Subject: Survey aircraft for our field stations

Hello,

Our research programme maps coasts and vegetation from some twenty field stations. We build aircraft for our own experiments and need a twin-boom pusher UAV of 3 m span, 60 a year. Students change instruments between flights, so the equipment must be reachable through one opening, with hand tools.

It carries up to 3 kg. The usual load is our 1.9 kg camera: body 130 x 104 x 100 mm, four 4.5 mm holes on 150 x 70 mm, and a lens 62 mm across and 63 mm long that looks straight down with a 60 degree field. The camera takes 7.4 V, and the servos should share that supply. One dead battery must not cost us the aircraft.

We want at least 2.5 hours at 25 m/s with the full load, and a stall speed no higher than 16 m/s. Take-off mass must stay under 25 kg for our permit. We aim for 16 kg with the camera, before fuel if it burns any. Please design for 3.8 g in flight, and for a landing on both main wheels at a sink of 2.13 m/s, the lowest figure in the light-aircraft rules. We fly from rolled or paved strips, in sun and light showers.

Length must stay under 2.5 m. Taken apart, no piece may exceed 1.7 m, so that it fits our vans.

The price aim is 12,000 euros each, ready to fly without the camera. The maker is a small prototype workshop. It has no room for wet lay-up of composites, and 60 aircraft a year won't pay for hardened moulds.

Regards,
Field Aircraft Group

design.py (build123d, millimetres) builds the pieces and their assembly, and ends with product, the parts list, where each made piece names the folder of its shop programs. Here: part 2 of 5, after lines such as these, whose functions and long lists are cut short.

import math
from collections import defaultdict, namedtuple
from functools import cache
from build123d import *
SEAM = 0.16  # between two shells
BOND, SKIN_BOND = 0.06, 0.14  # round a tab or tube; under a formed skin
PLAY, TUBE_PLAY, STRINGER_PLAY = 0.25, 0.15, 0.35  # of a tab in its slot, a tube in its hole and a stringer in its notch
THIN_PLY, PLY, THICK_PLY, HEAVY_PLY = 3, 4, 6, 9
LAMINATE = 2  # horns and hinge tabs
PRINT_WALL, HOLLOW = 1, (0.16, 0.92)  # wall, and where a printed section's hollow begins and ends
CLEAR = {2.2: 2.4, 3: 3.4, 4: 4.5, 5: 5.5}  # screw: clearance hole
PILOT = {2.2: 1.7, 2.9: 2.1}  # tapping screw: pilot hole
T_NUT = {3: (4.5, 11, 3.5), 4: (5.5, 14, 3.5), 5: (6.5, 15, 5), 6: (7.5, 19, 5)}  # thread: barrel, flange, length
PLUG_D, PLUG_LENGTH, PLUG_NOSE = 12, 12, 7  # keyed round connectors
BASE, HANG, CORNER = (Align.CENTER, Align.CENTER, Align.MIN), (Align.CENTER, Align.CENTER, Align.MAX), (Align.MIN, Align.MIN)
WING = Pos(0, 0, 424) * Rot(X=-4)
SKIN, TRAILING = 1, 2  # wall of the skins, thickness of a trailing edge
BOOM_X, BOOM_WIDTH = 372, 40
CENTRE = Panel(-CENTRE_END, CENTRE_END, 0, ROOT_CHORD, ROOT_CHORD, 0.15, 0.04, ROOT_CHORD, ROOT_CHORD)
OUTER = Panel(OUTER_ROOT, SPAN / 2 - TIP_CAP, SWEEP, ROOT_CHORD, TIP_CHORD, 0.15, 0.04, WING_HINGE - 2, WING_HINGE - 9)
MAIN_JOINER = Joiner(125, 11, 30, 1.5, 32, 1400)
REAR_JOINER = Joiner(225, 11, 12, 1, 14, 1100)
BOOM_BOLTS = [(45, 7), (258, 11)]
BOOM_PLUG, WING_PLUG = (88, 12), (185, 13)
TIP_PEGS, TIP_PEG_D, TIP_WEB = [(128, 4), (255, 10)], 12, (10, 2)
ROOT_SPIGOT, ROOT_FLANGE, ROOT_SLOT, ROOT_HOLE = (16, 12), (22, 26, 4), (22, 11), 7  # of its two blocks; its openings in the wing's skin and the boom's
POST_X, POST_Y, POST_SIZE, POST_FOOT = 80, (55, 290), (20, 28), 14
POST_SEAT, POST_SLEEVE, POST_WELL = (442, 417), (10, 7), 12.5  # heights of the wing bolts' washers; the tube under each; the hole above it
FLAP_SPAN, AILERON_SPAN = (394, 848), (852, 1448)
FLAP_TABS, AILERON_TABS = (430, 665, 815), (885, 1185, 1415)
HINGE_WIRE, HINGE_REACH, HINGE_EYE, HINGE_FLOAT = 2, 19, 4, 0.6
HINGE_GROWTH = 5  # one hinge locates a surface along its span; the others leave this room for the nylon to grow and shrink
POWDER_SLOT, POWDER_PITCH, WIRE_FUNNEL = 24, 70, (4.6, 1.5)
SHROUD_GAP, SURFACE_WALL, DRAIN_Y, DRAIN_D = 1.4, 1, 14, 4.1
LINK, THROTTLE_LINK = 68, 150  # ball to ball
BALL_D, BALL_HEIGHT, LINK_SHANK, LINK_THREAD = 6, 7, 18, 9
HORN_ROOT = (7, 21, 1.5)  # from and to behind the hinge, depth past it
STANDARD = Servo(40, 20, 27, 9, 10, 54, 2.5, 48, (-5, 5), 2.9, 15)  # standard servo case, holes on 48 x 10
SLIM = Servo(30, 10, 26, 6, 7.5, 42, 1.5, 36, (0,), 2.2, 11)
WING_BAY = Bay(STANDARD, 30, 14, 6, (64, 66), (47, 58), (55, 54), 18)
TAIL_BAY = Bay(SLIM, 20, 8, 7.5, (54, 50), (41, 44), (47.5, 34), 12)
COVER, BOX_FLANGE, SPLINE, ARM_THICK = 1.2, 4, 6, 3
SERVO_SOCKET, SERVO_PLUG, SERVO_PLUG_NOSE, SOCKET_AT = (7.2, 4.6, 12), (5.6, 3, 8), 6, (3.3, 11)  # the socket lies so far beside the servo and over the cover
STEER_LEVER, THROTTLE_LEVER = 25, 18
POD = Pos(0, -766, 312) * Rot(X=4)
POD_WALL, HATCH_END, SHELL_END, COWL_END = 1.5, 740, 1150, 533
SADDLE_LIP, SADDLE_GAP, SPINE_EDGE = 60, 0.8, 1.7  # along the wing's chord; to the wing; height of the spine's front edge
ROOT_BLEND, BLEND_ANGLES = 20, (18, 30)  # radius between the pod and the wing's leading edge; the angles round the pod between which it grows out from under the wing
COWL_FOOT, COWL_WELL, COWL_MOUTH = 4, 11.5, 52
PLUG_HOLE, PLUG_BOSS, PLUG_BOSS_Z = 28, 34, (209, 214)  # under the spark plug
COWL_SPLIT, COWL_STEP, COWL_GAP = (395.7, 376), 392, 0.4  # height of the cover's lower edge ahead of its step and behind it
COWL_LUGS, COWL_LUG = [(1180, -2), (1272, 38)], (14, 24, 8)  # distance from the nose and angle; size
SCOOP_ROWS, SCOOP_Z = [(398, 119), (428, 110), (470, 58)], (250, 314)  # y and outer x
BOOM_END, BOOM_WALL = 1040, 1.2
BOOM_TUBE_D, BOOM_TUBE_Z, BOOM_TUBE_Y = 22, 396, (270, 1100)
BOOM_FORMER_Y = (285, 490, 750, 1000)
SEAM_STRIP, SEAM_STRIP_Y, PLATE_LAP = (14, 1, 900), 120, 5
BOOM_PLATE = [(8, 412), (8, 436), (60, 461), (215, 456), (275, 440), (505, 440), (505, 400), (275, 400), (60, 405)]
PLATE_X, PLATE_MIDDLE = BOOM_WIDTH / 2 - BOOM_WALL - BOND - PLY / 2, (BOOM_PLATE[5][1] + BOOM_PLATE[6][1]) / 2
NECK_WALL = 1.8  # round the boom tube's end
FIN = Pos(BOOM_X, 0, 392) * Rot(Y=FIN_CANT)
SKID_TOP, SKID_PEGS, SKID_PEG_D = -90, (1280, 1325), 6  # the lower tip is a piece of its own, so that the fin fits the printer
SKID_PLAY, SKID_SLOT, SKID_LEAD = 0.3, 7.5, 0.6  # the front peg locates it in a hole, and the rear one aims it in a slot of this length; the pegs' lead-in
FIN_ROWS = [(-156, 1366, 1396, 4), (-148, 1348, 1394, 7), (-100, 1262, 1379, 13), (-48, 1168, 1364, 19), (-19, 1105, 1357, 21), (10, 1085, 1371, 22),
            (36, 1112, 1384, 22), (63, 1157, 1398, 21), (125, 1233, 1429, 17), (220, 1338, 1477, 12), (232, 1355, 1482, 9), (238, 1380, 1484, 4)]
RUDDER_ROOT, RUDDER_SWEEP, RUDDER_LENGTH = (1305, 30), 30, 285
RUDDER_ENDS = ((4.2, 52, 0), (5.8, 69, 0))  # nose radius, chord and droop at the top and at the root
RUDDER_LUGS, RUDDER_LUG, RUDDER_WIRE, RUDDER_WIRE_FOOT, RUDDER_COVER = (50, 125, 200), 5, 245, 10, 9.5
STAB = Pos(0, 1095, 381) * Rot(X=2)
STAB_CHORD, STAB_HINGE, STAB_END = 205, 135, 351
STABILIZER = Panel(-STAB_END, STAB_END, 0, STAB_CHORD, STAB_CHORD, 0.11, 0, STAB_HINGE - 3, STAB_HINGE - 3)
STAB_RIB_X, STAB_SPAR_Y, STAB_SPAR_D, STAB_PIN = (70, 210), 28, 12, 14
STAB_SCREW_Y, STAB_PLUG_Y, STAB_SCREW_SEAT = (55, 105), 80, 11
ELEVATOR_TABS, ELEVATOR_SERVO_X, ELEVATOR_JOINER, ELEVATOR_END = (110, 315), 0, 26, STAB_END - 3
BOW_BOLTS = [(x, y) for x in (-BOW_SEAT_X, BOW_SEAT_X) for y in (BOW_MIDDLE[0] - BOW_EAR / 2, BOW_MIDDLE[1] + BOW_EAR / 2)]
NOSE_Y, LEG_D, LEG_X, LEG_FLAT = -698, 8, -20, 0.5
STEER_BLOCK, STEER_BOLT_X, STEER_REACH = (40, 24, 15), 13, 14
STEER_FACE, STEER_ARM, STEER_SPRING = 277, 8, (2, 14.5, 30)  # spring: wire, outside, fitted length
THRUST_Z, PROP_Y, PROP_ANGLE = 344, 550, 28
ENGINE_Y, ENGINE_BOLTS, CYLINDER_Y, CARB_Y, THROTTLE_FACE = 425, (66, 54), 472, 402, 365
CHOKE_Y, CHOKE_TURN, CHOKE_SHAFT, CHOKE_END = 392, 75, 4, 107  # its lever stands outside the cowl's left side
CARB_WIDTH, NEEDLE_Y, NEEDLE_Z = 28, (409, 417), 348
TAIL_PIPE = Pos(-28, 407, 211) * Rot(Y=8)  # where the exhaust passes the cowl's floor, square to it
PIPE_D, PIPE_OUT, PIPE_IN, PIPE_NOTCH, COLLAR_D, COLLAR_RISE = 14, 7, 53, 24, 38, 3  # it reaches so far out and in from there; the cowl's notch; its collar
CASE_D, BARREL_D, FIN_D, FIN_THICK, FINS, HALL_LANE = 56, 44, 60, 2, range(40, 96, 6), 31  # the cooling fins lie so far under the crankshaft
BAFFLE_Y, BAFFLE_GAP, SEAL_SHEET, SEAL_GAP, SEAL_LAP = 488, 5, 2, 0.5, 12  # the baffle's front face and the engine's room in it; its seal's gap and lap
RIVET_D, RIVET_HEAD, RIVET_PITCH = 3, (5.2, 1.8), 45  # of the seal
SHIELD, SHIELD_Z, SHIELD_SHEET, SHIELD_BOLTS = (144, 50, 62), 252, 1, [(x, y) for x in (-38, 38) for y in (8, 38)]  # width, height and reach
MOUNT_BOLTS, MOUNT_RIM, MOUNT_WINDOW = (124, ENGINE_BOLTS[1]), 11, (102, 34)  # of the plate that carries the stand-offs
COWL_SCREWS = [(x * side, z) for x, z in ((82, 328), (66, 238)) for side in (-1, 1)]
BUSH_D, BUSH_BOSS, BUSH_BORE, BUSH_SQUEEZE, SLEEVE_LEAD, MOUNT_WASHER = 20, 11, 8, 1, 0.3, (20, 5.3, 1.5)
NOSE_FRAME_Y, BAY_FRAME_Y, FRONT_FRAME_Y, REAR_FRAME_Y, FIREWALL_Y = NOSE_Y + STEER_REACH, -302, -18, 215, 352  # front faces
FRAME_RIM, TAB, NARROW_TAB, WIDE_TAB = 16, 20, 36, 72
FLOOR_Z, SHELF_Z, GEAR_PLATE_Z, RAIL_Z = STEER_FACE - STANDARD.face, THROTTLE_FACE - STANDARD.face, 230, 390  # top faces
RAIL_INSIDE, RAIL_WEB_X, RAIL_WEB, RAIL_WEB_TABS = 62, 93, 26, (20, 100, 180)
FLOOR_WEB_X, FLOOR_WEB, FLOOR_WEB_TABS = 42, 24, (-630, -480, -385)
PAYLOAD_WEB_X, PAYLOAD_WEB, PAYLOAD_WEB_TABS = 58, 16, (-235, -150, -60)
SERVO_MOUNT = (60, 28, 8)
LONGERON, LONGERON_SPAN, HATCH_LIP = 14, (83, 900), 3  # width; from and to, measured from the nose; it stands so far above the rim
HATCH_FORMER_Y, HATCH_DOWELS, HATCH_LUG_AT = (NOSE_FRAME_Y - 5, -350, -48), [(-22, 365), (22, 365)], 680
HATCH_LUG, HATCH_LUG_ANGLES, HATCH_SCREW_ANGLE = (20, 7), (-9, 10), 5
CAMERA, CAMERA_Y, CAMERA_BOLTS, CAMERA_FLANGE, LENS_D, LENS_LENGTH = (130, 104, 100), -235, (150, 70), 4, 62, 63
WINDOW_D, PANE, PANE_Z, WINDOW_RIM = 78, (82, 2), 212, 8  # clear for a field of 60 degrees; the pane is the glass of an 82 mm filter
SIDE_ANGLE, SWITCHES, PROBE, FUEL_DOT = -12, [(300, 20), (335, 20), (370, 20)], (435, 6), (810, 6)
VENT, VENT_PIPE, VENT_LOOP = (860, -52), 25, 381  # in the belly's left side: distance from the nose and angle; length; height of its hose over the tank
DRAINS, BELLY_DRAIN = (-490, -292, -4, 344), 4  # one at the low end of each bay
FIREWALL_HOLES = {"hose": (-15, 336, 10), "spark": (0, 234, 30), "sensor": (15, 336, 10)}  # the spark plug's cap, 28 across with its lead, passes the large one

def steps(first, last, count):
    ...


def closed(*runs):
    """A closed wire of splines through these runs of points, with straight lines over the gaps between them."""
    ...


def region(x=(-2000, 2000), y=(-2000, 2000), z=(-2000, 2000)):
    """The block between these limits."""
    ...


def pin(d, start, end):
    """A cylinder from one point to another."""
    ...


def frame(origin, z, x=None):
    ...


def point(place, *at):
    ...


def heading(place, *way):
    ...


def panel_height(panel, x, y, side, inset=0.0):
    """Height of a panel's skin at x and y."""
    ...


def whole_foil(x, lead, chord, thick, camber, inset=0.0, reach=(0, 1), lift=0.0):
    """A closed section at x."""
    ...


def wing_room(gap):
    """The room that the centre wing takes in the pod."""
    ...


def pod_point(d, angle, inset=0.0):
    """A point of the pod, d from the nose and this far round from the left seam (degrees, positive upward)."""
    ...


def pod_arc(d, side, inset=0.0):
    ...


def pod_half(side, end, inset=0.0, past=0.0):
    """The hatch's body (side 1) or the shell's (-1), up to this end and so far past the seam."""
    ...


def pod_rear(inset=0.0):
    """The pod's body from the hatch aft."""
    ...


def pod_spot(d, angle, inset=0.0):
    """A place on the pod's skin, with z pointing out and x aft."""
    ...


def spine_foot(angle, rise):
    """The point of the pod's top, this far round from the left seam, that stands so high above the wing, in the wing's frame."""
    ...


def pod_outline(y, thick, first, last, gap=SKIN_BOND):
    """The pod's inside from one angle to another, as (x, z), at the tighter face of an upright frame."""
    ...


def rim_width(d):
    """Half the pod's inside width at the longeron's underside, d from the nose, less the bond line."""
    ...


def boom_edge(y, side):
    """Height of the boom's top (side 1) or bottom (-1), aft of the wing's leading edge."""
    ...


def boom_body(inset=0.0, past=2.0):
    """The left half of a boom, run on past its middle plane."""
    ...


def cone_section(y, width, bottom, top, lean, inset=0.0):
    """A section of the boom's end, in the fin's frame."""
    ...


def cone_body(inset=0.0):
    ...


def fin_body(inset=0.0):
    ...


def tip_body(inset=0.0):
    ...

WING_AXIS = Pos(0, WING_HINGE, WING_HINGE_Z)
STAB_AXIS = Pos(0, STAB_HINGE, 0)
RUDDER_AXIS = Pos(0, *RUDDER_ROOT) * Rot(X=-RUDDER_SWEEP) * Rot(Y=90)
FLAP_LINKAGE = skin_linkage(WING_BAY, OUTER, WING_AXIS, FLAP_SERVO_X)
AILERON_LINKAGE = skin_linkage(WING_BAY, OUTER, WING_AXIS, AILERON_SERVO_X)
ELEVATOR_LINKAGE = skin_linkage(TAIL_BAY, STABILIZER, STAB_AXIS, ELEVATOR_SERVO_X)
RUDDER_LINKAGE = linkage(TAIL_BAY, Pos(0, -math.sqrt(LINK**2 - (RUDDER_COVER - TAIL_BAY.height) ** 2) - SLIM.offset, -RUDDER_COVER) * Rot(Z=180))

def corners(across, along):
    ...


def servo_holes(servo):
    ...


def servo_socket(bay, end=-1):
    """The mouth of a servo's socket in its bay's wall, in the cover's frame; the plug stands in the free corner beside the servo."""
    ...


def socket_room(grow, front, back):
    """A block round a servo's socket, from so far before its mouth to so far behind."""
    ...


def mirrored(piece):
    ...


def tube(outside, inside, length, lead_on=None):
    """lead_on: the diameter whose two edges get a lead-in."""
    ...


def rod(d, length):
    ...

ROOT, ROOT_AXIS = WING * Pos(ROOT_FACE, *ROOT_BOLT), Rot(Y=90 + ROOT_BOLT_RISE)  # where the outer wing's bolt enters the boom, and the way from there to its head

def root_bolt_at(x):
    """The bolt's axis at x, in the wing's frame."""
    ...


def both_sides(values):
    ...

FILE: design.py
def wing_post(y, seat):
    """A hard point between the centre wing's skins; its foot stands on the wing plate."""
    width, length = POST_SIZE
    upright, at = WING.inverse(), point(WING, 0, y, 0).Y
    with BuildPart() as part:
        with BuildSketch(Plane.YZ):
            bottom, top = ([(v, panel_height(CENTRE, 0, v, side, SKIN + SKIN_BOND)) for v in steps(y - length / 2, y + length / 2, 4)] for side in (-1, 1))
            add(Face(closed(bottom, top[::-1])))
        extrude(amount=width / 2, both=True)
        add(upright * pin(POST_FOOT, (0, at, RAIL_Z), (0, at, seat - 5)))
        add(upright * pin(POST_SLEEVE[0] + TUBE_PLAY, (0, at, RAIL_Z), (0, at, seat)), mode=Mode.SUBTRACT)
        add(upright * pin(POST_WELL, (0, at, seat), (0, at, seat + 30)), mode=Mode.SUBTRACT)
    return part.part


def make_front_post():
    return wing_post(POST_Y[0], POST_SEAT[0])


def make_rear_post():
    return wing_post(POST_Y[1], POST_SEAT[1])


def make_front_bolt_sleeve():
    return tube(*POST_SLEEVE, POST_SEAT[0] - RAIL_Z)


def make_rear_bolt_sleeve():
    return tube(*POST_SLEEVE, POST_SEAT[1] - RAIL_Z)


@cache
def make_left_tip_cap():
    face, (depth, thick) = OUTER.tip + SEAM, TIP_WEB
    with BuildPart() as hollow:  # a web behind each peg ties it to both skins
        add(tip_body(PRINT_WALL))
        add([region((face, face + depth), (y - thick / 2, y + thick / 2)) for y, _ in TIP_PEGS], mode=Mode.SUBTRACT)
    with BuildPart() as part:
        add(tip_body())
        add(hollow.part, mode=Mode.SUBTRACT)
        for y, z in TIP_PEGS:
            add(pin(TIP_PEG_D, (face - 5, y, z), (face + 0.5, y, z)))
        add(pin(20, (face - 1, 200, 11), (face + 3, 200, 11)), mode=Mode.SUBTRACT)  # lets the powder out
    return part.part


def make_right_tip_cap():
    return mirrored(make_left_tip_cap())


# Control surfaces and their fittings


def surface_section(x, radius, chord, droop, inset=0.0):
    """A round nose about the hinge and two straight flanks."""
    share = 1 - (0.4 / (radius - TRAILING / 2) if inset else 0)
    radius, half = radius - inset, 0.4 if inset else TRAILING / 2
    tails = [(chord * share, droop * share + side * half) for side in (1, -1)]
    turns = [math.atan2(z, y) + side * math.acos(radius / math.hypot(y, z)) for (y, z), side in zip(tails, (1, -1))]
    top, bottom = ((radius * math.cos(turn), radius * math.sin(turn)) for turn in turns)
    with BuildSketch(Plane.YZ.offset(x)) as section:
        with BuildLine():
            ThreePointArc(top, (-radius, 0), bottom)
            Polyline(bottom, tails[1], tails[0], top)
        make_face()
    return section.sketch


def surface(span, ends, hinges, lever=None, hollow=None, trim=None):
    """A hollow control surface along x, with solid ribs at its ends, hinges and horn. hinges: x and width of their slots.
    Each bay lets its powder out through slots in the nose, which the cove hides, and has funnels that catch the hinge wire."""
    hollow = hollow or (span[0] + 2, span[1] - 2)
    ribs = sorted([*hinges, *([(lever.position.X + LAMINATE / 2, LAMINATE + HINGE_FLOAT)] if lever else [])])
    bays = zip([hollow[0], *(x + slot / 2 + 2 for x, slot in ribs)], [*(x - slot / 2 - 2 for x, slot in ribs), hollow[1]])
    bays = [(start, end) for start, end in bays if end - start > POWDER_SLOT / 2]

    def sizes(x):
        return [a + (b - a) * (x - span[0]) / (span[1] - span[0]) for a, b in zip(*ends)]

    with BuildPart() as part:
        loft([surface_section(x, *sizes(x)) for x in span], ruled=True)
        for bay in bays:
            loft([surface_section(x, *sizes(x), SURFACE_WALL) for x in bay], ruled=True, mode=Mode.SUBTRACT)
        with BuildSketch(Plane.XZ):
            for start, end in bays:
                for x in steps(start, end, 2 * math.ceil((end - start) / POWDER_PITCH))[1::2]:
                    with Locations((x, 0)):
                        SlotOverall(min(POWDER_SLOT, end - start - 4), round(0.9 * sizes(x)[0]))
        extrude(amount=30, mode=Mode.SUBTRACT)
        with Locations(*(frame((x, 0, 0), (way, 0, 0)) for bay in bays for x, way in zip(bay, (-1, 1)))):
            Cone(WIRE_FUNNEL[0] / 2, HINGE_WIRE / 2, WIRE_FUNNEL[1], align=BASE, mode=Mode.SUBTRACT)
        add(pin(HINGE_WIRE + 0.3, (span[0] - 1, 0, 0), (span[1] + 1, 0, 0)), mode=Mode.SUBTRACT)
        add(pin(DRAIN_D, (hollow[0] + 1 if trim else span[0] - 1, DRAIN_Y, 0), (span[1] + 1, DRAIN_Y, 0)), mode=Mode.SUBTRACT)
        for x, slot in hinges:
            add(region((x - slot / 2, x + slot / 2), (-30, HINGE_EYE + 1), (-30, 30)), mode=Mode.SUBTRACT)
        if lever:
            near, far, deep = HORN_ROOT
            add(lever * region((-deep, 30), (-far - 0.1, -near + 0.1), (-LAMINATE - 0.1, 0.1)), mode=Mode.SUBTRACT)
        if trim:
            add(trim, mode=Mode.SUBTRACT)
    return part.part


def tab_hinges(tabs, datum=None):
    """Slots for these hinge tabs; only the one at datum is close."""
    return [(x, LAMINATE + (HINGE_FLOAT if x == datum else HINGE_GROWTH)) for x in tabs]


def hinged_end(panel, axis, x):
    """Nose radius, chord and droop of a surface on this panel at x."""
    y, z = axis.position.Y, axis.position.Z
    reach = min(side * (panel_height(panel, x, y - 3, side) - z) for side in (1, -1))
    return reach - SHROUD_GAP - 0.4, panel.root_chord - y, -z


def wing_surface(span, tabs, link):
    return surface(span, [hinged_end(OUTER, WING_AXIS, x) for x in span], tab_hinges(tabs, tabs[1]), link.lever)


@cache
def make_left_flap():
    return wing_surface(FLAP_SPAN, FLAP_TABS, FLAP_LINKAGE)


def make_right_flap():
    return mirrored(make_left_flap())


@cache
def make_left_aileron():
    return wing_surface(AILERON_SPAN, AILERON_TABS, AILERON_LINKAGE)


def make_right_aileron():
    return mirrored(make_left_aileron())


def make_left_elevator():
    """The elevator is longer than the printer's room, so it has two halves on a carbon pin."""
    return surface((0, ELEVATOR_END), [hinged_end(STABILIZER, STAB_AXIS, 0)] * 2, tab_hinges(ELEVATOR_TABS), hollow=(ELEVATOR_JOINER / 2, ELEVATOR_END - 2))


def make_right_elevator():
    hinges = tab_hinges([-x for x in ELEVATOR_TABS], -ELEVATOR_TABS[0])
    return surface((-ELEVATOR_END, 0), [hinged_end(STABILIZER, STAB_AXIS, 0)] * 2, hinges, ELEVATOR_LINKAGE.lever, (2 - ELEVATOR_END, -ELEVATOR_JOINER / 2))


def make_elevator_joiner():
    return rod(DRAIN_D - 0.1, ELEVATOR_JOINER)


@cache
def make_left_rudder():
    above = RUDDER_AXIS.inverse() * region(z=(FIN_ROWS[-1][0], 400))
    return surface((-RUDDER_LENGTH, -0.8), RUDDER_ENDS, [(-s, RUDDER_LUG + HINGE_FLOAT) for s in RUDDER_LUGS], RUDDER_LINKAGE.lever, (RUDDER_WIRE_FOOT - RUDDER_WIRE + 5, -3), above)


def make_right_rudder():
    return mirrored(make_left_rudder())


def make_hinge_tab():
    """Goes through the rear spar from the front, up to its shoulders."""
    with BuildPart() as part:
        with BuildSketch():
            Circle(HINGE_EYE)
            Rectangle(HINGE_REACH + THIN_PLY, 2 * HINGE_EYE, align=(Align.MAX, Align.CENTER))
            with Locations((-HINGE_REACH - THIN_PLY, 0)):
                Rectangle(6, 2 * HINGE_EYE + 5, align=(Align.MAX, Align.CENTER))
            Circle(HINGE_WIRE / 2 + 0.05, mode=Mode.SUBTRACT)
        extrude(amount=LAMINATE / 2, both=True)
    return part.part


def horn(arm, sunk):
    """Its root sits in a slot behind the hinge wire; its eye lies one arm's length from the hinge."""
    near, far, deep = HORN_ROOT
    with BuildPart() as part:
        with BuildSketch():
            Polygon((-deep, -near), (-deep, -far), (sunk, -far), (arm + 3, -4), (arm - 3, 4), (sunk, -near), align=None)
            with Locations((arm, 0)):
                Circle(5)
                Circle(3.1 / 2, mode=Mode.SUBTRACT)
        extrude(amount=LAMINATE / 2, both=True)
    return part.part


def make_wing_horn():
    return horn(WING_BAY.arm, 14)


def make_tail_horn():
    return horn(TAIL_BAY.arm, 7)


def make_wing_hinge_wire():
    """Shut in between the boom and the tip cap; it is drawn out at the root."""
    return rod(HINGE_WIRE, round(OUTER.tip - OUTER.root))


def make_elevator_hinge_wire():
    """Shut in between the fins."""
    return rod(HINGE_WIRE, 2 * STAB_END - HINGE_FLOAT)


def make_rudder_hinge_wire():
    return rod(HINGE_WIRE, RUDDER_WIRE)


def servo_cover(bay):
    """The servo is screwed to its two posts; the arm swings in its slot."""
    servo = bay.servo
    with BuildPart() as part:
        with BuildSketch():
            RectangleRounded(*bay.cover, 3)
        extrude(amount=COVER)
        with BuildSketch():
            RectangleRounded(bay.opening[0] - 0.6, bay.opening[1] - 0.6, 1.5)
        extrude(amount=2 * COVER)
        post = (servo.ears - servo.length) / 2 - 0.2
        with Locations(*((bay.shift - 5, y, 0) for y in both_sides([servo.ears / 2 - post / 2]))):
            Box(10, post, bay.height + max(servo.rows) + 3.5, align=BASE)
        with BuildSketch(Plane.YZ.offset(bay.shift)):
            with Locations(*((x + servo.offset, bay.height + y) for x, y in servo_holes(servo))):
                Circle(PILOT[servo.screw] / 2)
        extrude(amount=-10, mode=Mode.SUBTRACT)
        with BuildSketch():
            with Locations((bay.shift + servo.face - ARM_THICK / 2, 0)):
                SlotOverall(bay.opening[1] - 4, ARM_THICK + 1.4, rotation=90)
            with Locations(*corners(*bay.screws)):
                Circle(CLEAR[2.2] / 2)
        extrude(amount=3 * COVER, mode=Mode.SUBTRACT)
    return part.part


def servo_box(bay):
    """Bonded inside the skin by its flange; the cover lies flush on it. It has a seat for the servo's socket at each end, so that it suits either hand."""
    with BuildPart() as part:
        with BuildSketch(Plane.XY.offset(COVER)):
            RectangleRounded(bay.cover[0] + 2 * BOX_FLANGE, bay.cover[1] + 2 * BOX_FLANGE, 4)
        extrude(amount=1.5)
        with BuildSketch(Plane.XY.offset(COVER)):
            RectangleRounded(bay.opening[0] + 2.4, bay.opening[1] + 2.4, 2.5)
        extrude(amount=bay.depth)
        with BuildSketch(Plane.XY.offset(COVER)):
            with Locations(*corners(*bay.screws)):
                Circle(3.2)
        extrude(amount=7)
        for end in (1, -1):
            add(servo_socket(bay, end) * socket_room(1.2, 0, 8))
        with BuildSketch():
            RectangleRounded(*bay.opening, 1.5)
            with Locations(*corners(*bay.screws)):
                Circle(PILOT[2.2] / 2)
        extrude(amount=30, mode=Mode.SUBTRACT)
        for end in (1, -1):
            add(servo_socket(bay, end) * socket_room(BOND, 2, SERVO_SOCKET[2]), mode=Mode.SUBTRACT)
    return part.part


def make_wing_servo_cover():
    return servo_cover(WING_BAY)


def make_tail_servo_cover():
    return servo_cover(TAIL_BAY)


def make_wing_servo_box():
    return servo_box(WING_BAY)


def make_elevator_servo_box():
    return servo_box(TAIL_BAY)


def servo_plug_outline(grow=0.0):
    """A cut corner at each side is its key."""
    with BuildSketch() as outline:
        Rectangle(SERVO_PLUG[0] + grow, SERVO_PLUG[1] + grow)
        chamfer(outline.vertices().group_by(Axis.Y)[0], 0.8)
    return outline.sketch


def make_servo_socket():
    """On the end of the harness; its mouth lies at z = 0."""
    with BuildPart() as part:
        Box(*SERVO_SOCKET, align=HANG)
        extrude(servo_plug_outline(), amount=-SERVO_PLUG_NOSE - 0.5, mode=Mode.SUBTRACT)
    return part.part


def make_servo_plug():
    with BuildPart() as part:
        Box(*SERVO_PLUG, align=BASE)
        extrude(servo_plug_outline(0.04), amount=-SERVO_PLUG_NOSE)
    return part.part


def servo_case(servo):
    """The output shaft is the z axis; the ears' underside lies at z = 0."""
    with BuildPart() as part:
        with BuildSketch(Plane.XY.offset(-servo.below)):
            with Locations((-servo.offset, 0)):
                RectangleRounded(servo.length, servo.width, 1.5)
        extrude(amount=servo.below + servo.above)
        with BuildSketch():
            with Locations((-servo.offset, 0)):
                RectangleRounded(servo.ears, servo.width - 2, 1.5)
            with Locations(*servo_holes(servo)):
                Circle(servo.screw / 2 + 0.15, mode=Mode.SUBTRACT)
        extrude(amount=servo.flange)
        Cylinder(servo.width / 2 - 0.5, servo.face - ARM_THICK - 0.5, align=BASE)
        Cylinder(SPLINE / 2 + 0.03, servo.face, align=BASE, mode=Mode.SUBTRACT)
    return part.part


def servo_output(servo, eyes):
    """The splined shaft with its aluminium arm; the arm's face lies at z = 0."""
    with BuildPart() as part:
        with BuildSketch():
            for eye in eyes:
                add(lever_outline(5.5, 3.5, eye))
            with Locations(*((eye, 0) for eye in eyes)):
                Circle(3 / 2, mode=Mode.SUBTRACT)
        extrude(amount=-ARM_THICK)
        Cylinder(SPLINE / 2, servo.face - 0.1, align=HANG)
        Cylinder(2.5, 1, align=BASE)
    return part.part


def lever_outline(hub, tip, eye):
    """Two circles and their tangents."""
    lean = (hub - tip) / eye
    with BuildSketch() as outline:
        Circle(hub)
        with Locations((eye, 0)):
            Circle(tip)
        flank = [(x + r * lean, r * math.sqrt(1 - lean * lean)) for x, r in ((0, hub), (eye, tip))]
        Polygon(*flank, *((x, -y) for x, y in flank[::-1]), align=None)
    return outline.sketch


def make_standard_servo():
    return servo_case(STANDARD)


def make_slim_servo():
    return servo_case(SLIM)


def make_wing_servo_arm():
    return servo_output(STANDARD, [WING_BAY.arm])


def make_steering_servo_arm():
    return servo_output(STANDARD, both_sides([STEER_LEVER]))


def make_throttle_servo_arm():
    return servo_output(STANDARD, [THROTTLE_LEVER])


def make_tail_servo_arm():
    return servo_output(SLIM, [TAIL_BAY.arm])


def make_link_ball():
    with BuildPart() as part:
        Sphere(BALL_D / 2)
        Cylinder(2.3, BALL_HEIGHT)
        Cylinder(3.05 / 2, BALL_HEIGHT, mode=Mode.SUBTRACT)
    return part.part


def make_ball_link():
    with BuildPart() as part:
        Cylinder(4.7, 3.4)
        add(pin(5.4, (4, 0, 0), (LINK_SHANK, 0, 0)))
        Sphere(BALL_D / 2 + 0.03, mode=Mode.SUBTRACT)
        add(pin(3, (LINK_SHANK - LINK_THREAD - 2, 0, 0), (LINK_SHANK, 0, 0)), mode=Mode.SUBTRACT)
    return part.part


def make_pushrod():
    return rod(3, LINK - 2 * (LINK_SHANK - LINK_THREAD))


def make_throttle_rod():
    return rod(3, THROTTLE_LINK - 2 * (LINK_SHANK - LINK_THREAD))


# Booms and fins


def boom_holes(outer, sleeved=True):
    """Holes across a boom's outer or inner side: y, z, diameter."""
    holes = [(j.y, j.z, j.sleeve + TUBE_PLAY if sleeved else j.d + 0.2) for j in (MAIN_JOINER, REAR_JOINER)]
    holes += [(*at, 11 if outer else CLEAR[5]) for at in BOOM_BOLTS] + [(*(WING_PLUG if outer else BOOM_PLUG), PLUG_D + 0.1)]
    return [(*tuple(point(WING, 0, y, z))[1:], d) for y, z, d in holes]


def shell_holes(outer):
    return [(y, z, math.ceil(d)) for y, z, d in boom_holes(outer, False)] + ([(*tuple(ROOT.position)[1:], ROOT_HOLE)] if outer else [])


def boom_shell(outer):
    """The left half of a boom; it ends where the fin begins."""
    with BuildPart() as part:
        add(boom_body())
        add(boom_body(BOOM_WALL, 3), mode=Mode.SUBTRACT)
        add(region(x=(SEAM / 2, BOOM_WIDTH), y=(-100, BOOM_END)), mode=Mode.INTERSECT)
        with BuildSketch(Plane.YZ):
            for y, z, d in shell_holes(outer):
                with Locations((y, z)):
                    Circle(d / 2)
        extrude(amount=BOOM_WIDTH, mode=Mode.SUBTRACT)
    return part.part


def make_left_boom_outer_shell():
    return boom_shell(True)


def make_left_boom_inner_shell():
    return mirrored(boom_shell(False))


def make_right_boom_outer_shell():
    return mirrored(boom_shell(True))


def make_right_boom_inner_shell():
    return boom_shell(False)


def boom_plate(outer):
    """A hard point inside the boom's flat side, in y and z. It is half-lapped with two formers, and the joiners' sleeves tie it to its twin."""
    with BuildPart() as part:
        with BuildSketch() as outline:
            Polygon(*BOOM_PLATE[::-1], align=None)
            fillet(outline.vertices(), 4)
            for y, z, d in boom_holes(outer):
                with Locations((y, z)):
                    Circle(d / 2, mode=Mode.SUBTRACT)
            with Locations(*((y, BOOM_PLATE[6][1]) for y in BOOM_FORMER_Y[:2])):
                Rectangle(PLY + PLAY, 2 * PLATE_LAP, mode=Mode.SUBTRACT)
            with Locations((sum(BOOM_FORMER_Y[:2]) / 2 + 20, PLATE_MIDDLE)):
                SlotOverall(120, 16, mode=Mode.SUBTRACT)
            if outer:
                with Locations(tuple(point(WING, *root_bolt_at(BOOM_X + PLATE_X)))[1:]):
                    SlotOverall(*(size + PLAY for size in ROOT_SPIGOT), rotation=90 + WING.orientation.X, mode=Mode.SUBTRACT)  # for the nut block
        extrude(amount=PLY / 2, both=True)
    return part.part


def make_boom_outer_plate():
    return boom_plate(True)


def make_boom_inner_plate():
    return boom_plate(False)


def boom_former(number):
    """Carries the carbon tube and the seam strips; the two front ones are notched for the side plates."""
    y, inset, notch = BOOM_FORMER_Y[number - 1], BOOM_WALL + SKIN_BOND, SEAM_STRIP[1] + BOND
    top, bottom = boom_edge(y + PLY / 2, 1) - inset, boom_edge(y - PLY / 2, -1) + inset
    with BuildPart() as part:
        with BuildSketch():
            with Locations((0, (top + bottom) / 2)):
                SlotOverall(top - bottom, BOOM_WIDTH - 2 * inset, rotation=90)
                Rectangle(SEAM_STRIP[0] + PLAY, 200, mode=Mode.SUBTRACT)
                SlotOverall(top - bottom - 2 * notch, BOOM_WIDTH - 2 * (inset + notch), rotation=90)
            with Locations((0, BOOM_TUBE_Z)):
                Circle(BOOM_TUBE_D / 2 + 0.05, mode=Mode.SUBTRACT)
            if y < BOOM_PLATE[5][0]:
                with Locations(*((x, PLATE_MIDDLE + PLATE_LAP / 2) for x in both_sides([PLATE_X + 1]))):
                    Rectangle(PLY + 2, BOOM_PLATE[5][1] - BOOM_PLATE[6][1] - PLATE_LAP + PLAY, mode=Mode.SUBTRACT)
                with Locations((0, top - 24)):
                    Circle(8, mode=Mode.SUBTRACT)
        extrude(amount=PLY / 2, both=True)
    return part.part


def make_boom_former_1():
    return boom_former(1)


def make_boom_former_2():
    return boom_former(2)


def make_boom_former_3():
    return boom_former(3)


def make_boom_former_4():
    return boom_former(4)


def make_seam_strip():
    """Backs the seam between a boom's halves; the boom's outside lies on the z axis."""
    (width, thick, length), radius = SEAM_STRIP, BOOM_WIDTH / 2 - BOOM_WALL - SKIN_BOND
    with BuildPart() as part:
        with BuildSketch():
            with Locations((0, -BOOM_WIDTH / 2)):
                Circle(radius)
                Circle(radius - thick, mode=Mode.SUBTRACT)
            Rectangle(width, BOOM_WIDTH, mode=Mode.INTERSECT)
        extrude(amount=length)
    return part.part


def make_boom_tube():
    return tube(BOOM_TUBE_D, BOOM_TUBE_D - 2, BOOM_TUBE_Y[1] - BOOM_TUBE_Y[0])


def make_stabilizer_spar():
    return tube(STAB_SPAR_D, STAB_SPAR_D - 2, 2 * (STAB_END + STAB_PIN))

@cache
def make_left_fin():
    """The boom's end with the fin, its lower extension, the stabilizer's root and the rudder servo's bay."""
    boom, stab, cover = FIN.inverse() * Pos(BOOM_X, 0, 0), FIN.inverse() * STAB, RUDDER_AXIS * RUDDER_LINKAGE.cover
    bay, (top_radius, *_), (root_radius, *_) = TAIL_BAY, *RUDDER_ENDS
    pad = cover * region(*((-size / 2 - 1.5, size / 2 + 1.5) for size in bay.cover), (COVER, bay.height + SLIM.width / 2 + 1.8))
    with BuildPart() as room:
        add(fin_body(PRINT_WALL))
        add(cone_body(PRINT_WALL))
        solid = [pad, region(z=(-200, SKID_TOP + 5)), cover * region(*((-size / 2 - 2, size / 2 + 2) for size in bay.cover), (-5, 8)),
                 boom * region(y=(0, BOOM_END + 3)), boom * region(y=(BOOM_TUBE_Y[1] - 6, BOOM_TUBE_Y[1] - 3), z=(350, 430)),
                 boom * region(y=(0, BOOM_TUBE_Y[1] - 5)) - cone_body(NECK_WALL), RUDDER_AXIS * region((-400, 3), (-9, 200)), RUDDER_AXIS * region((0, 15), (-9, 5)),
                 stab * pin(STAB_SPAR_D + 4, (STAB_END, STAB_SPAR_Y, 0), (STAB_END + STAB_PIN + 3, STAB_SPAR_Y, 0)),
                 stab * pin(PLUG_D + 3, (STAB_END, STAB_PLUG_Y, 0), (STAB_END + PLUG_LENGTH, STAB_PLUG_Y, 0)),
                 *(stab * pin(11, (STAB_END, y, 0), (BOOM_X + BOOM_WIDTH, y, 0)) for y in STAB_SCREW_Y)]
        for block in solid:
            add(block, mode=Mode.SUBTRACT)
    with BuildPart() as part:
        add(fin_body())
        add(region(z=(-200, SKID_TOP)), mode=Mode.SUBTRACT)
        add(cone_body())
        add(stab * Solid.extrude(Face(whole_foil(STAB_END, 0, STAB_CHORD, STABILIZER.thick, 0)), (BOOM_X - STAB_END - 1, 0, 0)))
        add(pad)
        spigot = [(y, BOOM_WIDTH, boom_edge(y, -1), boom_edge(BOOM_END, 1), 0) for y in (BOOM_END - 15, BOOM_END + 1)]
        for inset, mode in ((BOOM_WALL + 0.1, Mode.ADD), (BOOM_WALL + 1.5, Mode.SUBTRACT)):
            loft([Face(cone_section(*row, inset)) for row in spigot], ruled=True, mode=mode)
        add(room.part, mode=Mode.SUBTRACT)
        add(boom * pin(BOOM_TUBE_D + 0.15, (0, BOOM_END - 1, BOOM_TUBE_Z), (0, BOOM_TUBE_Y[1] + 1, BOOM_TUBE_Z)), mode=Mode.SUBTRACT)
        with BuildSketch(Plane.XY.offset(SKID_TOP)):  # for the skid's pegs
            with Locations((0, SKID_PEGS[0])):
                Circle((SKID_PEG_D + SKID_PLAY) / 2)
            with Locations((0, SKID_PEGS[1])):
                SlotOverall(SKID_SLOT, SKID_PEG_D + SKID_PLAY, rotation=90)
        extrude(amount=6, mode=Mode.SUBTRACT)
        # The rudder's cove and hinge lugs
        add(RUDDER_AXIS * region((-400, 0), (-3, 200)), mode=Mode.SUBTRACT)
        add(RUDDER_AXIS * Solid.make_cone(root_radius + 0.7, top_radius + 0.7, RUDDER_LENGTH, Plane((0, 0, 0), z_dir=(-1, 0, 0))), mode=Mode.SUBTRACT)
        with BuildSketch(*(Plane(RUDDER_AXIS * Pos(-s, -3, 0) * Plane.YZ.location) for s in RUDDER_LUGS)):
            SlotOverall(11.6, 5.6)
        extrude(amount=RUDDER_LUG / 2, both=True)
        add(RUDDER_AXIS * pin(HINGE_WIRE + 0.1, (RUDDER_WIRE_FOOT, 0, 0), (-RUDDER_LENGTH, 0, 0)), mode=Mode.SUBTRACT)
        # The servo's bay
        with BuildSketch(Plane(cover).offset(COVER)):
            RectangleRounded(bay.cover[0] + 0.6, bay.cover[1] + 0.6, 3.3)
        extrude(amount=-6, mode=Mode.SUBTRACT)
        with BuildSketch(Plane(cover)):
            RectangleRounded(*bay.opening, 1.5)
        extrude(amount=bay.height + SLIM.width / 2 + 0.5, mode=Mode.SUBTRACT)
        with BuildSketch(Plane(cover)):
            with Locations(*corners(*bay.screws)):
                Circle(PILOT[2.2] / 2)
        extrude(amount=8.5, mode=Mode.SUBTRACT)
        add(cover * pin(8, (0, 0, bay.height + 1), (-bay.cover[0] / 2 - 4, 0, bay.height + 1)), mode=Mode.SUBTRACT)  # lets the powder out
        add(cover * servo_socket(bay) * socket_room(BOND, SERVO_SOCKET[2] + 1, SERVO_SOCKET[2] + 2), mode=Mode.SUBTRACT)
        # The stabilizer's socket, plug and screws
        add(stab * pin(STAB_SPAR_D + 0.2, (STAB_END - 1, STAB_SPAR_Y, 0), (STAB_END + STAB_PIN + 1, STAB_SPAR_Y, 0)), mode=Mode.SUBTRACT)
        add(stab * pin(PLUG_D + 0.1, (STAB_END - 1, STAB_PLUG_Y, 0), (STAB_END + PLUG_LENGTH + 1, STAB_PLUG_Y, 0)), mode=Mode.SUBTRACT)
        for y in STAB_SCREW_Y:
            add(stab * pin(CLEAR[3], (STAB_END - 1, y, 0), (BOOM_X + STAB_SCREW_SEAT, y, 0)), mode=Mode.SUBTRACT)
            add(stab * pin(7.5, (BOOM_X + STAB_SCREW_SEAT, y, 0), (BOOM_X + BOOM_WIDTH, y, 0)), mode=Mode.SUBTRACT)
    return part.part


def make_right_fin():
    return mirrored(make_left_fin())


def make_fin_skid():
    with BuildPart() as room:
        add(fin_body(PRINT_WALL))
        add(region(z=(-200, SKID_TOP - 2)), mode=Mode.INTERSECT)
        add(pin(5, (0, sum(SKID_PEGS) / 2, SKID_TOP - 3), (0, sum(SKID_PEGS) / 2, SKID_TOP + 1)))  # lets the powder out
    with BuildPart() as part:
        add(fin_body())
        add(region(z=(-200, SKID_TOP)), mode=Mode.INTERSECT)
        add(room.part, mode=Mode.SUBTRACT)
        with Locations(*((0, y, SKID_TOP) for y in SKID_PEGS)):
            Cylinder(SKID_PEG_D / 2, 5, align=BASE)
        chamfer(part.edges().filter_by(GeomType.CIRCLE).group_by(Axis.Z)[-1], SKID_LEAD)
    return part.part


# The pod's skin


def side_spot(d):
    return pod_spot(d, SIDE_ANGLE)


def hatch_screw(side):
    return pod_spot(HATCH_LUG_AT, 90 - side * (90 - HATCH_SCREW_ANGLE)) * Rot(Z=90 - side * 90)


def pod_holes():
    """Drilled holes in the pod shell, in its own frame: start, direction, diameter, depth."""
    level, up = POD.inverse(), Vector(0, 0, 1)
    holes = [(Vector(0, NOSE_Y - 2, 210), up, 22, 35), *((Vector(0, y, 195), up, BELLY_DRAIN, 25) for y in DRAINS)]
    holes += [(Vector(x, y, 200), up, BUSH_D + 2, 25) for x, y in BOW_BOLTS]
    fittings = [*((side_spot(d), size) for d, size in (*SWITCHES, PROBE, FUEL_DOT)), (pod_spot(*VENT), FUEL_DOT[1])]
    holes += [(point(spot, 0, 0, 2), heading(spot, 0, 0, -1), size, 12) for spot, size in fittings]
    return [(point(level, *at), heading(level, *way), d, depth) for at, way, d, depth in holes]


WINDOW = point(POD.inverse(), 0, CAMERA_Y, PANE_Z - 6.5)  # in the pod's frame


def hatch_holes():
    return [(point(POD.inverse() * hatch_screw(side), 0, 0, 2), heading(POD.inverse() * hatch_screw(side), 0, 0, -1), CLEAR[3], 6) for side in (1, -1)]


def pod_skin(side, end, holes):
    with BuildPart() as part:
        add(pod_half(side, end))
        add(pod_half(side, end + 5, POD_WALL, 0.5), mode=Mode.SUBTRACT)
        for at, way, d, depth in holes:
            add(pin(d, at, at + way * depth), mode=Mode.SUBTRACT)
    return part.part


def make_pod_shell():
    """Its fuel-proof paint covers the inside too."""
    return pod_skin(-1, SHELL_END, [*pod_holes(), (WINDOW - (0, 0, 10), Vector(0, 0, 1), WINDOW_D, 20)])


def make_window_frame():
    """Bonded inside the belly; the pane is sealed into its flat seat."""
    belly = [closed(pod_arc(d, -1, POD_WALL + SKIN_BOND)) for d in steps(WINDOW.Y - 60, WINDOW.Y + 60, 6)]
    with BuildPart() as part:
        with Locations((0, 0, PANE[1] + 1)):
            Cylinder(WINDOW_D / 2 + WINDOW_RIM, 15, align=HANG)
        add(Pos(0, -CAMERA_Y, -PANE_Z) * POD * Solid.make_loft(belly), mode=Mode.INTERSECT)
        Hole(WINDOW_D / 2)
        Cylinder(PANE[0] / 2 + SKIN_BOND, 5, align=BASE, mode=Mode.SUBTRACT)
    return part.part


def make_window_pane():
    return rod(*PANE)


def make_hatch():
    return pod_skin(1, HATCH_END - SEAM, hatch_holes())


def blend_section(angle):
    """The fillet between pod and wing where a ball that lies this far round the pod touches both. Its edge on the wing is as thick as a printed wall."""
    first, full = BLEND_ANGLES
    radius = ROOT_BLEND * min(1, (1 + (90 - abs(90 - angle) - first) / (full - first)) / 2)
    front, rear = HATCH_END - 20, HATCH_END + 130
    for _ in range(18):
        d = (front + rear) / 2
        centre = point(POD, *pod_point(d, angle, -radius - SEAM))
        gap, on_wing, _ = wing_room(SADDLE_GAP).distance_to_with_closest_points(centre)
        front, rear = (d, rear) if gap > radius + PRINT_WALL else (front, d)
    to_pod, to_wing = (point(POD, *pod_point(d, angle)) - centre).normalized(), (on_wing - centre).normalized()
    between = (to_pod + to_wing).normalized()
    behind = [[centre + way * (radius + 3)] for way in (to_wing, between / between.dot(to_pod), to_pod)]
    return closed([centre + way * radius for way in (to_pod, between, to_wing)], *behind)


def make_wing_saddle():
    """The pod's top between hatch and cowl; it wraps the wing's leading edge and blends into it."""
    angles = [BLEND_ANGLES[0] + (90 - BLEND_ANGLES[0]) * share**1.6 for share in steps(0, 1, 16)]
    with BuildPart() as part:
        add(pod_rear())
        add(Solid.make_loft([blend_section(angle) for angle in (*angles, *(180 - angle for angle in angles[-2::-1]))]))
        add(POD * region(y=(HATCH_END + SEAM, SHELL_END), z=(BOND, 200)), mode=Mode.INTERSECT)
        add(pod_rear(POD_WALL), mode=Mode.SUBTRACT)
        add(wing_room(SADDLE_GAP), mode=Mode.SUBTRACT)
        add(WING * region(y=(SADDLE_LIP, 500), z=(0, 200)), mode=Mode.SUBTRACT)
    return part.part


def scoop(side, inset=0.0):
    """A ram scoop on the cowl's side, or the duct in it."""
    low, high = SCOOP_Z
    with BuildPart() as body:
        for y, outer in SCOOP_ROWS:
            with BuildSketch(Plane.XZ.offset(-y)):
                with Locations((side * (outer - 30), (low + high) / 2)):
                    RectangleRounded(60 - 2.6 * inset, high - low - 2 * inset, 14 - inset)
        loft()
    return body.part


@cache
def cowl_skin():
    """The engine cowl and its cover in one, with the spine that runs forward over the wing."""
    with BuildPart() as room:
        add(pod_rear(POD_WALL))
        add(region(y=(COWL_END - POD_WALL, 700), z=(THRUST_Z - 36, 500)), mode=Mode.SUBTRACT)
    with BuildPart() as ahead:
        add(POD * region(y=(0, SHELL_END + 2 * SEAM)))
        edge = [tuple(spine_foot(90 + turn, min(SPINE_EDGE, (50 - abs(turn)) / 8)))[:2] for turn in steps(-50, 50, 10)]
        add(WING * Solid.extrude(Face(closed(edge, *([corner] for corner in ((-200, edge[0][1]), (-200, 500), (200, 500), (200, edge[0][1]))))), (0, 0, 200)), mode=Mode.SUBTRACT)
    with BuildPart() as part:
        add(pod_rear())
        add([scoop(side) for side in (1, -1)])
        add(region(y=(COWL_END, 700)), mode=Mode.SUBTRACT)
        add(ahead.part, mode=Mode.SUBTRACT)
        add(room.part, mode=Mode.SUBTRACT)
        add(wing_room(0.4), mode=Mode.SUBTRACT)
    return part.part


def cover_room(grow):
    """What the cowl's cover takes of it: all that lies over the wing or in its way aft, and the deck over the engine."""
    front, rear = COWL_SPLIT
    with BuildPart() as room:
        add(region(z=(front - grow, 600)))
        add(region(y=(COWL_STEP - grow, 700), z=(rear - grow, 600)))
    return room.part


def cover_screws():
    return [pod_spot(d, 90 - side * (90 - angle)) * Rot(Z=90 - side * 90) for d, angle in COWL_LUGS for side in (1, -1)]


def make_cowl():
    """The scoops feed the room ahead of the baffle; the air leaves through the cylinder's fins and the open tail, into the propeller."""
    length, height, thick = COWL_LUG
    lugs = [spot * region((-length / 2, length / 2), (6 - height, 6), (-thick, 0)) for spot in cover_screws()]
    with BuildPart() as wells:
        for x, z in COWL_SCREWS:
            add(pin(COWL_WELL, (x, FIREWALL_Y + HEAVY_PLY, z), (x, COWL_END - 2, z)))
        add(lugs)
        add(pod_rear(0.5), mode=Mode.INTERSECT)
    with BuildPart() as upstands:
        add(lugs)
        add(pod_rear(POD_WALL + BOND), mode=Mode.INTERSECT)
    with BuildPart() as part:
        add(cowl_skin())
        add([scoop(side, POD_WALL) for side in (1, -1)], mode=Mode.SUBTRACT)
        add(wells.part)
        add(pin(PLUG_BOSS, *((0, CYLINDER_Y, z) for z in PLUG_BOSS_Z)))
        add(cover_room(COWL_GAP / 2), mode=Mode.SUBTRACT)
        add(upstands.part)
        with Locations(*cover_screws()):
            Cylinder(4 / 2, thick + 1, align=HANG, mode=Mode.SUBTRACT)  # for M3 inserts
        for x, z in COWL_SCREWS:
            add(pin(CLEAR[4], (x, FIREWALL_Y, z), (x, COWL_END, z)), mode=Mode.SUBTRACT)
            add(pin(8.5, (x, FIREWALL_Y + HEAVY_PLY + COWL_FOOT, z), (x, COWL_END + 1, z)), mode=Mode.SUBTRACT)
        add(pin(COWL_MOUTH, (0, COWL_END - 5, THRUST_Z), (0, COWL_END + 5, THRUST_Z)), mode=Mode.SUBTRACT)
        add(pin(PLUG_HOLE, (0, CYLINDER_Y, 190), (0, CYLINDER_Y, 230)), mode=Mode.SUBTRACT)  # for the plug spanner
        with BuildSketch(Plane.YZ):  # for the choke's shaft and the needles' screwdriver
            with Locations((CHOKE_Y - 10, THRUST_Z)):
                SlotCenterToCenter(20, CHOKE_SHAFT + 6)
            with Locations(*((y, NEEDLE_Z) for y in NEEDLE_Y)):
                Circle(5 / 2)
        extrude(amount=150, mode=Mode.SUBTRACT)
        with BuildSketch(Plane(TAIL_PIPE.position)):  # open toward the front, so that the cowl slides off past the pipe
            with Locations((0, -PIPE_NOTCH / 2)):
                SlotCenterToCenter(PIPE_NOTCH, PIPE_NOTCH, rotation=90)
        extrude(amount=25, both=True, mode=Mode.SUBTRACT)
    return part.part


def make_cowl_cover():
    """It lifts off with the propeller in place, opens the carburettor to the hand and frees the wing."""
    with BuildPart() as part:
        add(cowl_skin())
        add(cover_room(-COWL_GAP / 2), mode=Mode.INTERSECT)
        with Locations(*cover_screws()):
            Cylinder(CLEAR[3] / 2, 6, mode=Mode.SUBTRACT)
    return part.part


def baffle_opening(grow=0.0):
    """The room that the engine swings in, in x and z."""
    half, depth = CASE_D / 2 + BAFFLE_GAP + grow, FINS[-1] + FIN_THICK / 2 + BAFFLE_GAP + grow
    with BuildSketch() as opening:
        with Locations((0, THRUST_Z)):
            Circle(half)
            Rectangle(2 * half, depth, align=(Align.CENTER, Align.MAX))
        fillet(opening.vertices().group_by(Axis.Y)[0], BAFFLE_GAP + grow)
    return opening.sketch


def seal_rivets():
    half, depth = (size + BAFFLE_GAP + SEAL_LAP / 2 for size in (CASE_D / 2, FINS[-1] + FIN_THICK / 2))
    return [(0, THRUST_Z + half), (0, THRUST_Z - depth), *((x, THRUST_Z - row * RIVET_PITCH) for x in both_sides([half]) for row in range(3))]


def make_baffle():
    """Bonded in the cowl, behind the spark plug and across the rear of the cylinder's fins."""
    with BuildPart() as part:
        with BuildSketch():
            add(pod_ring(BAFFLE_Y, LAMINATE, top_gap=COWL_GAP))
            add(baffle_opening(), mode=Mode.SUBTRACT)
            with Locations((HALL_LANE, FIREWALL_HOLES["sensor"][1])):
                Circle(4, mode=Mode.SUBTRACT)
            with Locations(*COWL_SCREWS):
                Circle(COWL_WELL / 2 + PLAY, mode=Mode.SUBTRACT)
            with Locations(*seal_rivets()):
                Circle((RIVET_D + 0.1) / 2, mode=Mode.SUBTRACT)
        extrude(amount=LAMINATE / 2, both=True)
    return part.part


def make_baffle_seal():
    """A soft lip riveted to the baffle's front face, close round crankcase, barrel and fins. It leaves 690 mm2 between the fins and 200 round its edge."""
    back = BAFFLE_Y - SEAL_SHEET - CYLINDER_Y
    barrel, fins = (math.sqrt(d**2 - 4 * back**2) + 2 * SEAL_GAP for d in (BARREL_D, FIN_D))
    with BuildPart() as part:
        with BuildSketch():
            add(baffle_opening(SEAL_LAP))
            with Locations((0, THRUST_Z)):
                Circle(CASE_D / 2 + SEAL_GAP, mode=Mode.SUBTRACT)
                Rectangle(barrel, FINS[0], align=(Align.CENTER, Align.MAX), mode=Mode.SUBTRACT)
            with Locations((0, THRUST_Z - (FINS[0] + FINS[-1]) / 2)):
                Rectangle(fins, FINS[-1] - FINS[0] + FIN_THICK + 2 * SEAL_GAP, mode=Mode.SUBTRACT)
            with Locations((HALL_LANE - 2, FIREWALL_HOLES["sensor"][1])):
                SlotCenterToCenter(4, 3, mode=Mode.SUBTRACT)
            with Locations(*seal_rivets()):
                Circle(RIVET_D / 2, mode=Mode.SUBTRACT)
        extrude(amount=SEAL_SHEET / 2, both=True)
    return part.part


def make_pipe_collar():
    """Heat-proof felt, pushed onto the tail pipe inside the cowl, where it covers the notch."""
    return tube(COLLAR_D, PIPE_D - 0.5, SEAL_SHEET)


def make_blanking_plug():
    """It closes the hole under the spark plug; its flange lies on z = 0."""
    wall = PLUG_BOSS_Z[1] - PLUG_BOSS_Z[0]
    with BuildPart() as part:
        Cylinder(PLUG_HOLE / 2 + 2.5, 1.5, align=BASE)
        Cylinder(PLUG_HOLE / 2, wall, align=HANG)
        with Locations((0, 0, -wall)):
            Cone(PLUG_HOLE / 2 - 1, PLUG_HOLE / 2 + 1, 2, align=HANG)
        Cylinder(PLUG_HOLE / 2 - 3, wall + 2, align=HANG, mode=Mode.SUBTRACT)
    return part.part


def make_hatch_lug():
    """Bonded in the longeron's notch and to the shell's rim; its upper half leans in with the hatch."""
    (width, thick), seat = HATCH_LUG, hatch_screw(1) * Pos(0, 0, -POD_WALL - BOND)
    wall = [tuple(point(seat.inverse() * POD, *pod_point(HATCH_LUG_AT, angle, POD_WALL + BOND)))[1:] for angle in steps(*HATCH_LUG_ANGLES, 6)]
    with BuildPart() as part:
        with BuildSketch(Plane.YZ):
            add(Face(closed([(wall[0][0], -thick)], [(wall[-1][0], -thick)], wall[::-1])))
        extrude(amount=width / 2, both=True)
        Hole(4 / 2)  # for an M3 insert
    return part.part


# The pod's frames


def pod_ring(y, thick, gap=SKIN_BOND, top_gap=None):
    below = pod_outline(y, thick, -180, 0, gap)
    above = pod_outline(y, thick, 3, 177, top_gap) if top_gap else pod_outline(y, thick, 0, 180, gap)
    return Face(closed(below, above))


def tab_slots(top, thick, places, least=0.0):
    """Slots for the tabs of a plate with its top face at this height; in thick plywood the laser needs a least height."""
    with BuildSketch() as slots:
        with Locations(*((x, top - thick - PLAY / 2) for x in both_sides(places))):
            Rectangle(TAB + PLAY, max(thick + PLAY, least), align=(Align.CENTER, Align.MIN))
    return slots.sketch


def seam_height(y):
    return point(POD, 0, y - POD.position.Y, 0).Z


def longeron_notches(y, thick):
    """Notches in the edge of an upright frame, with its front face at y."""
    inner = min(rim_width(at - POD.position.Y) for at in (y, y + thick + 2)) - LONGERON - PLAY
    low, high = seam_height(y) + HATCH_LIP - HEAVY_PLY - BOND, seam_height(y + thick) + HATCH_LIP + PLAY
    with BuildSketch() as notches:
        with Locations(*((x, low) for x in both_sides([inner + 20]))):
            Rectangle(40, high - low, align=(Align.CENTER, Align.MIN))
    return notches.sketch


def make_longeron():
    """Bonded inside the shell's rim, from the nose bulkhead to under the wing; its upper edge is the lip that the hatch closes on.
    The right one is the same piece turned over."""
    stations = steps(*LONGERON_SPAN, 24)
    with BuildPart() as part:
        with BuildSketch():
            add(Face(closed([(rim_width(d), d) for d in stations], [(rim_width(d) - LONGERON, d) for d in stations[::-1]])))
            with Locations((rim_width(HATCH_LUG_AT) - LONGERON, HATCH_LUG_AT)):
                Ellipse(HATCH_LUG[1], 3 * HATCH_LUG[0])
            with Locations((rim_width(HATCH_LUG_AT), HATCH_LUG_AT)):
                Rectangle(2 * HATCH_LUG[1], HATCH_LUG[0] + 2 * PLAY, mode=Mode.SUBTRACT)
        extrude(amount=HEAVY_PLY / 2, both=True)
    return part.part


def bulkhead(y, thick, top, bars, slots):
    """A ring inside the skin, cut off at top, with bars (x from, x to, z from, z to) across its opening."""
    with BuildSketch() as opening:
        add(pod_ring(y, thick, FRAME_RIM))
        for x0, x1, z0, z1 in bars:
            with Locations((x0, z0)):
                Rectangle(x1 - x0, z1 - z0, align=CORNER, mode=Mode.SUBTRACT)
    with BuildPart() as part:
        with BuildSketch():
            add(pod_ring(y, thick))
            add(opening.sketch, mode=Mode.SUBTRACT)
            with Locations((0, top)):
                Rectangle(400, 300, align=(Align.CENTER, Align.MIN), mode=Mode.SUBTRACT)
            for slot in slots:
                add(slot, mode=Mode.SUBTRACT)
        extrude(amount=thick / 2, both=True)
    return part.part


def steering_blocks():
    """Heights of the two steering blocks' middles."""
    return STEER_FACE - STEER_ARM - 0.05 - STEER_BLOCK[2] / 2, STEER_FACE + STEER_SPRING[2] + STEER_BLOCK[2] / 2


def make_nose_bulkhead():
    with BuildPart() as part:
        with BuildSketch():
            add(pod_ring(NOSE_FRAME_Y, THICK_PLY, top_gap=1.5))
            add(tab_slots(FLOOR_Z, PLY, [NARROW_TAB]), mode=Mode.SUBTRACT)
            add(longeron_notches(NOSE_FRAME_Y, THICK_PLY), mode=Mode.SUBTRACT)
            with Locations((0, STEER_FACE + 3)):
                RectangleRounded(2 * STEER_LEVER + 14, 24, 4, mode=Mode.SUBTRACT)  # for the steering links
            with Locations(*((x, z) for x in both_sides([STEER_BOLT_X]) for z in steering_blocks())):
                Circle(CLEAR[4] / 2, mode=Mode.SUBTRACT)
            with Locations(*HATCH_DOWELS):
                Circle(5.3 / 2, mode=Mode.SUBTRACT)
            with Locations((0, 342)):
                SlotOverall(90, 20, mode=Mode.SUBTRACT)
        extrude(amount=THICK_PLY / 2, both=True)
    return part.part


FLOOR_BAR, BELLY_BAR = (-150, 150, FLOOR_Z - 13, FLOOR_Z + 7), (-150, 150, 150, FLOOR_Z + 7)


def make_bay_bulkhead():
    seam = round(seam_height(BAY_FRAME_Y))
    bars = [FLOOR_BAR, (-150, 150, seam - 16, 600), (96, 150, seam - 24, 600), (-150, -96, seam - 24, 600)]
    return bulkhead(BAY_FRAME_Y, PLY, seam - 2, bars, [tab_slots(FLOOR_Z, PLY, [NARROW_TAB, WIDE_TAB]), longeron_notches(BAY_FRAME_Y, PLY)])


def make_front_bulkhead():
    bars = [BELLY_BAR, (60, 150, RAIL_Z - 15, RAIL_Z + 9), (-150, -60, RAIL_Z - 15, RAIL_Z + 9)]
    bars += [(*sorted((side * 96, side * 150)), round(seam_height(FRONT_FRAME_Y)) - 20, RAIL_Z) for side in (1, -1)]
    slots = [tab_slots(FLOOR_Z, PLY, [NARROW_TAB, WIDE_TAB]), tab_slots(GEAR_PLATE_Z, HEAVY_PLY, [NARROW_TAB]), tab_slots(RAIL_Z, THICK_PLY, [POST_X])]
    return bulkhead(FRONT_FRAME_Y, THICK_PLY, 600, bars, [*slots, longeron_notches(FRONT_FRAME_Y, THICK_PLY)])


def make_rear_bulkhead():
    with BuildSketch() as notches:
        with Locations(*((x, RAIL_Z) for x in both_sides([RAIL_INSIDE + 50]))):
            Rectangle(100 + PLAY, 2 * THICK_PLY + 0.1)
    bars = [BELLY_BAR, (-150, 150, SHELF_Z - 12, SHELF_Z + 6), (-150, 150, RAIL_Z - 16, 600)]
    slots = [tab_slots(FLOOR_Z, PLY, [NARROW_TAB]), tab_slots(GEAR_PLATE_Z, HEAVY_PLY, [NARROW_TAB]), tab_slots(SHELF_Z, PLY, [NARROW_TAB]), notches.sketch]
    return bulkhead(REAR_FRAME_Y, THICK_PLY, RAIL_Z, bars, slots)


def engine_bolts():
    return [(x, THRUST_Z + z) for x, z in corners(*ENGINE_BOLTS)]


def mount_bolts():
    return [(x, THRUST_Z + z) for x, z in corners(*MOUNT_BOLTS)]


THROTTLE_LANE = (1 - THROTTLE_LEVER, THROTTLE_FACE + BALL_HEIGHT / 2)


def make_firewall():
    with BuildPart() as part:
        with BuildSketch():
            add(pod_ring(FIREWALL_Y, HEAVY_PLY, top_gap=BOND))
            with Locations((0, RAIL_Z + 6)):
                Rectangle(400, 300, align=(Align.CENTER, Align.MIN), mode=Mode.SUBTRACT)
            add(tab_slots(SHELF_Z, PLY, [NARROW_TAB], 6.5), mode=Mode.SUBTRACT)
            add(tab_slots(RAIL_Z, THICK_PLY, [POST_X], 6.5), mode=Mode.SUBTRACT)
            with Locations(*mount_bolts()):
                Circle(T_NUT[5][0] / 2, mode=Mode.SUBTRACT)
            with Locations(*((x, SHIELD_Z + y) for x, y in SHIELD_BOLTS)):
                Circle(T_NUT[3][0] / 2, mode=Mode.SUBTRACT)
            with Locations(*COWL_SCREWS):
                Circle(T_NUT[4][0] / 2, mode=Mode.SUBTRACT)
            for x, z, d in FIREWALL_HOLES.values():
                with Locations((x, z)):
                    Circle(d / 2, mode=Mode.SUBTRACT)
            with Locations(THROTTLE_LANE):
                SlotOverall(13, 9, mode=Mode.SUBTRACT)  # for the throttle rod
        extrude(amount=HEAVY_PLY / 2, both=True)
    return part.part


def deck(edge, thick, tabs, cuts=(), holes=()):
    """A plate between two bulkheads. edge: (half width, y) from front to rear, a curve if there are many; tabs: (x, length) at the front and at the rear; cuts: (x, y, width, length, radius)."""
    with BuildPart() as part:
        with BuildSketch():
            other = [(-x, y) for x, y in edge[::-1]]
            add(Face(closed(edge, other) if len(edge) > 3 else closed(*([corner] for corner in edge + other))))
            for (x, length), (_, y) in zip(tabs, (edge[0], edge[-1])):
                with Locations(*((at, y) for at in {x, -x})):
                    Rectangle(TAB, 2 * length)
            for x, y, width, length, radius in cuts:
                with Locations((x, y)):
                    RectangleRounded(width, length, radius, mode=Mode.SUBTRACT)
            for x, y, d in holes:
                with Locations((x, y)):
                    Circle(d / 2, mode=Mode.SUBTRACT)
        extrude(amount=thick / 2, both=True)
    return part.part


STEERING_SERVO = Pos(0, NOSE_Y + LINK, FLOOR_Z) * Rot(Z=-90)
THROTTLE_SERVO = Pos(0, CARB_Y - THROTTLE_LINK, SHELF_Z) * Rot(Z=-90)


def servo_seat(place):
    """The cut-out and the screw holes for an upright standard servo."""
    cut = (0, place.position.Y + STANDARD.offset, STANDARD.width + 0.6, STANDARD.length + 0.6, 1.5)
    return cut, [(*tuple(point(place, x, y, 0))[:2], 3.2) for x, y in servo_holes(STANDARD)]


def make_servo_mount():
    """Bonded under a floor; it takes the four screws of an upright servo."""
    with BuildPart() as part:
        with BuildSketch():
            with Locations((-STANDARD.offset, 0)):
                RectangleRounded(*SERVO_MOUNT[:2], 3)
                RectangleRounded(STANDARD.length + 0.6, STANDARD.width + 0.6, 1.5, mode=Mode.SUBTRACT)
            with Locations(*servo_holes(STANDARD)):
                Circle(PILOT[2.9] / 2, mode=Mode.SUBTRACT)
        extrude(amount=-SERVO_MOUNT[2])
    return part.part


def web(outline, top, thick, tabs):
    """An upright stiffener under a plate of its own thickness, in y and z. outline: (y, depth) from front to rear."""
    under = top - thick
    with BuildPart() as part:
        with BuildSketch():
            Polygon(*((y, under - depth) for y, depth in outline), (outline[-1][0], under), (outline[0][0], under), align=None)
            with Locations(*((y, under) for y in tabs)):
                Rectangle(TAB, 2 * thick - 0.4)
        extrude(amount=thick / 2, both=True)
    return part.part


def make_floor_web():
    return web([(NOSE_FRAME_Y + THICK_PLY + BOND, 10), (-600, FLOOR_WEB), (BAY_FRAME_Y - BOND, FLOOR_WEB)], FLOOR_Z, PLY, FLOOR_WEB_TABS)


def make_payload_web():
    return web([(BAY_FRAME_Y + PLY + BOND, PAYLOAD_WEB), (FRONT_FRAME_Y - BOND, PAYLOAD_WEB)], FLOOR_Z, PLY, PAYLOAD_WEB_TABS)
